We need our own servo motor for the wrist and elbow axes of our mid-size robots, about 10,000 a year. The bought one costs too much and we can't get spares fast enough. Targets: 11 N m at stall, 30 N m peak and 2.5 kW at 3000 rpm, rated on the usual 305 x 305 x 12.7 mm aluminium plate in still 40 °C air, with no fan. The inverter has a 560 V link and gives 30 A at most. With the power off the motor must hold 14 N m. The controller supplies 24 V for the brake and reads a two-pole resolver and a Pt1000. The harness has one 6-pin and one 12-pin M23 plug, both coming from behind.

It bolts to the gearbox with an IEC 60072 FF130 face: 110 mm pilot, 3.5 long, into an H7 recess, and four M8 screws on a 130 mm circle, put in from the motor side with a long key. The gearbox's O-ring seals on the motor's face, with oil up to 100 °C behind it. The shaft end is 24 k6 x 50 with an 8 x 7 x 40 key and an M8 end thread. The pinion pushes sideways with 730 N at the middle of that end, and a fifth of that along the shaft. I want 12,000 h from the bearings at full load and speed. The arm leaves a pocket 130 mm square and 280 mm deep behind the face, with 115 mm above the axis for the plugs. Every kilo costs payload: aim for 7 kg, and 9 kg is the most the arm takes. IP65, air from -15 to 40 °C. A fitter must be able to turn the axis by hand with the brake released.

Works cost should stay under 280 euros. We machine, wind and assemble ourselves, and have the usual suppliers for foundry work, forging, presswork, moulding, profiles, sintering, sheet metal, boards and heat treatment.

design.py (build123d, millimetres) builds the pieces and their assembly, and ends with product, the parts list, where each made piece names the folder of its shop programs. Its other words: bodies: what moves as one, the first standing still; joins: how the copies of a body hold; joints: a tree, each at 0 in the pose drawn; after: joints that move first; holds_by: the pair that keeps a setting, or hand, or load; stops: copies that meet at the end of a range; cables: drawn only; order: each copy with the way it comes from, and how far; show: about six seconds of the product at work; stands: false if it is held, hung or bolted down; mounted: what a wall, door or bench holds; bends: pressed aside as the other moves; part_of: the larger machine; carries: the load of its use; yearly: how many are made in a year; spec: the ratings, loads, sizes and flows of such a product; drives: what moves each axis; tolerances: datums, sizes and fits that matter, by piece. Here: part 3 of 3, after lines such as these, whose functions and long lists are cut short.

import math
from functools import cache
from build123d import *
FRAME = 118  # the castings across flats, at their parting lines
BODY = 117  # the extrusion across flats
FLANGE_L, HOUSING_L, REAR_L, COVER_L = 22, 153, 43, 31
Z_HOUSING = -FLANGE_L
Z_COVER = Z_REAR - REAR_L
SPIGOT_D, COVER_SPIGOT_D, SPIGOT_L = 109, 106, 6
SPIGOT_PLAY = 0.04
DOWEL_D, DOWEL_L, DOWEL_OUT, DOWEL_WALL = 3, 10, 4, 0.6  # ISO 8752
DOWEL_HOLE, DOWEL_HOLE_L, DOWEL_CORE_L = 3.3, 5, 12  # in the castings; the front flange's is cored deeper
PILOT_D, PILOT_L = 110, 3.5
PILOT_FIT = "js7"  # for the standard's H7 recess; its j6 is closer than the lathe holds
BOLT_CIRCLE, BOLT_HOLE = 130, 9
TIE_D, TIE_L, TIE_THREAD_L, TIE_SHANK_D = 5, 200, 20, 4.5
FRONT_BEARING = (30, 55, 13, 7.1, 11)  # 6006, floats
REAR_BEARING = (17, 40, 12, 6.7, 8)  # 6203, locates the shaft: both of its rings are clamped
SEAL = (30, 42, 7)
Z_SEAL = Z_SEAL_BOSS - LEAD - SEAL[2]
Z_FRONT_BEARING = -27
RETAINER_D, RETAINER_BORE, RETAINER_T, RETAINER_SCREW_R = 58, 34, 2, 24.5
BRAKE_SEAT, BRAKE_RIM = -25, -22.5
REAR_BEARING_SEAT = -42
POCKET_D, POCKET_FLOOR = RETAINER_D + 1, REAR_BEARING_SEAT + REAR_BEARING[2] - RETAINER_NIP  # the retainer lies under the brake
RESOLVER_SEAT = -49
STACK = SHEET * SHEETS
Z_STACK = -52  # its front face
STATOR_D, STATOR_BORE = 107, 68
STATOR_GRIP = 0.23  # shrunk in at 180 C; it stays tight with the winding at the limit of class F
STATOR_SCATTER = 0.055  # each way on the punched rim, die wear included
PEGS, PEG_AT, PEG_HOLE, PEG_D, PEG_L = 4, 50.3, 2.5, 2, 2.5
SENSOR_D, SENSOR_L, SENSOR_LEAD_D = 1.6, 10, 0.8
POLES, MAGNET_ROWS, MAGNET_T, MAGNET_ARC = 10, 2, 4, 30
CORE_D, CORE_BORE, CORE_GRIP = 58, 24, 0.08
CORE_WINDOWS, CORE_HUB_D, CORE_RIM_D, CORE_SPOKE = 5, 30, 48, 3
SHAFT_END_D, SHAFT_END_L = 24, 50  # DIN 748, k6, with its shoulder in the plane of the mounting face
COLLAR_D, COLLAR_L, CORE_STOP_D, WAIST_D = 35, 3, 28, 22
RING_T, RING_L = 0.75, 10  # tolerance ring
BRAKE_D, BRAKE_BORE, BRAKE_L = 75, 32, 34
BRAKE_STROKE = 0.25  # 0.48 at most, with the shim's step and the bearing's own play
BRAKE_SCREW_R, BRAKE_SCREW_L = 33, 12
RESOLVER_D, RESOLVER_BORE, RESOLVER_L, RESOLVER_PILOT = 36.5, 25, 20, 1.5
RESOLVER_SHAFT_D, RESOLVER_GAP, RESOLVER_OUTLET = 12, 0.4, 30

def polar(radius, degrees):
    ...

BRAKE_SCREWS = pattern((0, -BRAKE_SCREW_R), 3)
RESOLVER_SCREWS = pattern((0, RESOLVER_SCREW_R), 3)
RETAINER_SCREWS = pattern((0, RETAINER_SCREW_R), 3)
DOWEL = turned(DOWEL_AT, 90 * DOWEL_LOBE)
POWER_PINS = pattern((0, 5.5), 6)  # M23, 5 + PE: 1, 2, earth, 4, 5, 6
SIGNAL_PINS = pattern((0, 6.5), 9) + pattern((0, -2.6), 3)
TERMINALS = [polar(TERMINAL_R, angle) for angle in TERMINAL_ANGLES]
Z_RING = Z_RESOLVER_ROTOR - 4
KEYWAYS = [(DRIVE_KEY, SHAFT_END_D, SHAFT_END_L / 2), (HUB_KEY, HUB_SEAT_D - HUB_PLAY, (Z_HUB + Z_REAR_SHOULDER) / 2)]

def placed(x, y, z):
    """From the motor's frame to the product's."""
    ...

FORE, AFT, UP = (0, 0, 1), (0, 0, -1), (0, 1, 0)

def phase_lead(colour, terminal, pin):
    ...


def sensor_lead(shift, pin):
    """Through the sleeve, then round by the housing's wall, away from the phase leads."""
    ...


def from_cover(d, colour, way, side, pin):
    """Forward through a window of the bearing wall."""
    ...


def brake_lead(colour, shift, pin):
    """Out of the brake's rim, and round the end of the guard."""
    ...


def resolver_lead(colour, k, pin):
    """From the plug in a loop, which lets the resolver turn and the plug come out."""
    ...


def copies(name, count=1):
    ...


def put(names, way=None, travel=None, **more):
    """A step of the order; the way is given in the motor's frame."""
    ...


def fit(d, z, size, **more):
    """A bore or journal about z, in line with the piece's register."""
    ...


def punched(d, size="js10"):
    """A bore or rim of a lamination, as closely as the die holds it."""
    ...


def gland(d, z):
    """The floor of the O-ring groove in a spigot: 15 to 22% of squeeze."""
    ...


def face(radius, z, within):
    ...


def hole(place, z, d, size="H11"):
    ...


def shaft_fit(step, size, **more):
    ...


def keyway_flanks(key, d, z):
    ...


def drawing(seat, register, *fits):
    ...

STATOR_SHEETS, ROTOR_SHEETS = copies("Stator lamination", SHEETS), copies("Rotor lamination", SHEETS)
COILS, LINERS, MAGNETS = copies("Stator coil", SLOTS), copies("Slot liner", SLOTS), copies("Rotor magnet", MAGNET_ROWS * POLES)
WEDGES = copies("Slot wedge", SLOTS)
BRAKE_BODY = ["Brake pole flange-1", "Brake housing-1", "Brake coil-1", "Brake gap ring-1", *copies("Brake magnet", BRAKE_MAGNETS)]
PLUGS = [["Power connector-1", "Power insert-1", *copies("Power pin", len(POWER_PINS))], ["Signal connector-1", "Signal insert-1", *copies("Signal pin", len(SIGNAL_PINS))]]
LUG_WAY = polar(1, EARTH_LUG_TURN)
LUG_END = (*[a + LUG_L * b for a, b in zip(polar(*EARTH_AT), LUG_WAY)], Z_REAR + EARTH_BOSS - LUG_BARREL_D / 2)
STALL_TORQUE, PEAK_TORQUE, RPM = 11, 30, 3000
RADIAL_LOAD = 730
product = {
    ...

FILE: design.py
    # Rails, all from the robot's controller, which fuses and switches them:
    #   inverter, 560 V link, 9.2 A at stall and 27.5 A peak -> power pins 1, 2, 6 -> U, V, W leads of 1.5 mm2 -> connection board -> 4 coils a phase -> star point
    #   protective earth -> power pin 3, the insert's earth contact -> 1.5 mm2 -> lug on bare metal of the rear housing
    #   brake output, 24 V 0.75 A -> power pins 4 (+) and 5 (-) -> brake coil; the stop circuit cuts this output and the inverter
    #   resolver input, 7 V 10 kHz 50 mA -> signal pins 3 to 8 -> keyed plug under the cover -> excitation, sine and cosine pairs
    #   temperature input, 1 mA -> signal pins 2 and 9 -> Pt1000, in a sleeve that parts it from the winding and the board
    "cables": [
        *[phase_lead(colour, terminal, POWER_PINS[k]) for colour, terminal, k in zip(("brown", "black", "grey"), TERMINALS, (0, 1, 5))],
        from_cover(2.2, "#9bbb2a", [(LUG_END, (*LUG_WAY, 0))], 0, POWER_PINS[2]),
        brake_lead("red", -1.2, POWER_PINS[3]), brake_lead("blue", 1.2, POWER_PINS[4]),
        *[resolver_lead(colour, k, SIGNAL_PINS[7 - k]) for k, colour in enumerate(("red", "black", "yellow", "blue", "white", "orange"))],
        sensor_lead(SENSOR_LEAD_D / 2, SIGNAL_PINS[1]), sensor_lead(-SENSOR_LEAD_D / 2, SIGNAL_PINS[8]),
    ],
    "order": [
        {"group": "sensor", "steps": [put("Sensor sleeve-1"), put("Temperature sensor-1", AFT, 45)]},
        {"group": "stator", "steps": [
            put(STATOR_SHEETS[0]), *[put(sheet, FORE, 5) for sheet in STATOR_SHEETS[1:]],
            put(LINERS, FORE, STACK + 10), put("Coil former-1", FORE, 20), put("Coil former-2", AFT, 20),
            *[put(coil, in_place="wound") for coil in COILS],
            put(WEDGES, FORE, STACK + 30), put("@sensor", AFT, 35), put("Connection board-1", AFT, 20)]},  # then the leads are soldered on and all is impregnated
        {"group": "core", "steps": [put(ROTOR_SHEETS[0]), *[put(sheet, AFT, 5) for sheet in ROTOR_SHEETS[1:]]]},
        {"group": "armature set", "steps": [put("Brake hub-1"), put("Brake spring-1", AFT, 25), put("Brake armature-1", AFT, 25)]},
        {"group": "rotor", "steps": [
            put("Shaft-1"), put("@core", AFT, 195),
            put(MAGNETS[:POLES], AFT, 195), put(MAGNETS[POLES:], AFT, 160), put("Rotor bandage-1", in_place="wound"),  # then magnetised and balanced
            put(["Front bearing inner ring-1", "Front bearing outer ring-1"], FORE, 85),
            put("Hub key-1", UP, 15), put("@armature set", AFT, 85), put("Bearing shim-1", AFT, 45)]},
        # The shaft plays no part in the brake's gap: the shim is picked beforehand, with the armature set stood on it in the open rear end
        {"group": "rear end", "steps": [
            put("Rear housing-1"), put(["Rear bearing inner ring-1", "Rear bearing outer ring-1"], FORE, 55),
            put("Bearing retainer-1", FORE, 40), put(copies("Retainer screw, thread lock", len(RETAINER_SCREWS)), FORE, 45),
            put(BRAKE_BODY, FORE, 40), put(copies("Brake screw, thread lock", len(BRAKE_SCREWS)), AFT, 35), put("Housing O-ring-2", FORE, 10)]},
        # Pressed on by a sleeve on the bearing's inner ring. The armature still lies open: a dial gauge reads its stroke as the 24 V are switched
        {"group": "rotor and brake", "steps": [put("@rotor"), put("@rear end", AFT, 85), put("Bearing nut, thread lock-1", AFT, 35),
                                               put("Tolerance ring-1", AFT, 25), put("Resolver rotor-1", AFT, 30)]},  # the drive end stands on the anvil, so no bearing takes the force
        {"group": "front end", "steps": [put("Front flange-1"), put("Housing O-ring-1", AFT, 10), put("Spring shim-1", AFT, 25), put("Wave spring-1", AFT, 25)]},
        {"group": "lid", "steps": [put("Cover-1"), put("Cover O-ring-1", FORE, 10)]},
        put("Stator housing-1"), put("Spring pin-1", FORE, 10), put("Spring pin-2", AFT, 10), put("@stator", FORE, 130), put("@front end", FORE, 15),
        put("@rotor and brake", AFT, 235),  # on a guide; the stator's leads are passed through the pad first, and drawn taut over the guard as it closes
        put(copies("Tie bolt", 4), AFT, TIE_L + 15), put("Shaft seal-1", FORE, 65),  # the seal goes on over a sleeve
        put("Resolver stator-1", AFT, 30), put(copies("Resolver screw, thread lock", len(RESOLVER_SCREWS)), AFT, 30),
        put("Resolver plug-1", (*polar(1, RESOLVER_OUTLET), 0), 10),
        put("Earth lug-1", AFT, 20), put("Earth screw, thread lock-1", AFT, 25),
        put(copies("Connector O-ring", 2), UP, 10), put(copies("Connector foot", 2), UP, 10), put(copies("Connector screw, thread lock", 8), UP, 25),
        *[put(plug, UP, 15) for plug in PLUGS], put(copies("Connector lid", 2), FORE, 15), put(copies("Lid screw", 2), UP, 10),
        put("@lid", AFT, 35), put(copies("Cover screw, thread lock", 4), AFT, 45),
        put("Drive key-1", UP, 15), put(copies("Connector cap", 2), AFT, 25), put("Rating label-1", UP, 45), put("Warning label-1", AFT, 5),
    ],
    "show": [{"move": {"brake": BRAKE_STROKE}, "seconds": 0.5}, {"move": {"shaft": 1080}, "seconds": 2.5}, {"move": {"shaft": -360}, "seconds": 2.5}, {"move": {"brake": 0}, "seconds": 0.5}],
    "tolerances": {
        "Front flange": drawing([0, FRAME / 2 - 1, 0], fit(PILOT_D, PILOT_L / 2, PILOT_FIT), fit(FRONT_BEARING[1], Z_HOUSING, "H7", ra=0.8), fit(SEAL[1], Z_SEAL + 3, "H8"),
                                fit(SPIGOT_D - SPIGOT_PLAY, Z_HOUSING - 1, "js7"), gland(SPIGOT_D, Z_HOUSING - SPIGOT_L / 2), hole(DOWEL, Z_HOUSING + 2, DOWEL_HOLE)),
        "Stator housing": drawing([0, BODY / 2 - 1, 0], fit(SPIGOT_D, -SPIGOT_L / 2, "H7"), fit(STATOR_D, Z_STACK - Z_HOUSING, "H6"), fit(SPIGOT_D, SPIGOT_L / 2 - HOUSING_L, "H7"),
                                  *[hole(DOWEL, z, DOWEL_D, "H12") for z in (-2, 2 - HOUSING_L)]),
        "Rear housing": drawing([0, BODY / 2 - 1, 0], fit(SPIGOT_D - SPIGOT_PLAY, 1, "js7"), fit(REAR_BEARING[1], REAR_BEARING_SEAT + REAR_BEARING[2] / 2, "H7", ra=0.8),
                                fit(RESOLVER_D, RESOLVER_SEAT + 1, "H7"), fit(BRAKE_D, BRAKE_SEAT + 1, "H8"), fit(COVER_SPIGOT_D, SPIGOT_L / 2 - REAR_L, "H8"),
                                gland(SPIGOT_D, SPIGOT_L / 2), hole(DOWEL, -2, DOWEL_HOLE), face(BRAKE_SCREW_R, BRAKE_SEAT, 0.05),
                                face(RETAINER_SCREW_R, POCKET_FLOOR, 0.02), face((REAR_BEARING[1] + RESOLVER_D) / 4, REAR_BEARING_SEAT, 0.02)),
        "Cover": drawing([0, BODY / 2 - 1, 0], fit(COVER_SPIGOT_D - SPIGOT_PLAY, 1, "js8"), gland(COVER_SPIGOT_D, SPIGOT_L / 2)),
        "Shaft": drawing([COLLAR_D / 2 - 1, 0, Z_FRONT_BEARING], shaft_fit("front journal", [-0.008, 0.001], ra=0.4),  # k5
                         shaft_fit("rear journal", [-0.009, 0.002], ra=0.4), shaft_fit("drive end", [-0.008, 0.005]),  # k6
                         shaft_fit("seal track", "js8", ra=0.4), shaft_fit("core seat", "js7"), shaft_fit("hub seat", "js6"), shaft_fit("resolver seat", "js8", position=0.05),
                         {"at": [RESOLVER_SHAFT_D / 2 - RING_T, 0, Z_RING - RING_L / 2], "size": "h9"}, *[flank for keyway in KEYWAYS for flank in keyway_flanks(*keyway)]),
        "Stator lamination": drawing([*polar(PEG_AT, 15), 0], punched(STATOR_D + STATOR_GRIP, [-STATOR_SCATTER, STATOR_SCATTER]), punched(STATOR_BORE)),
        "Rotor lamination": drawing([(CORE_D + CORE_RIM_D) / 4, 0, 0], punched(CORE_BORE)),  # 0.03 to 0.13 tight on the knurl
    },
    "spec": {"size": [SHAFT_END_L - Z_COVER + COVER_L, FRAME, None], "grams": 7000, "celsius": [-15, 100], "volts": 400, "watts": 2500, "ip": 65, "rpm": RPM, "mates": [["Front flange-1", f"PCD {BOLT_CIRCLE}"], ["Shaft-1", "M8"]],
             "loads": [{"on": "Shaft-1", "newtons": RADIAL_LOAD, "way": [0, 0, -1], "at": placed(0, 0, SHAFT_END_L / 2)}, {"joint": "shaft", "newton_metres": PEAK_TORQUE}]},
}
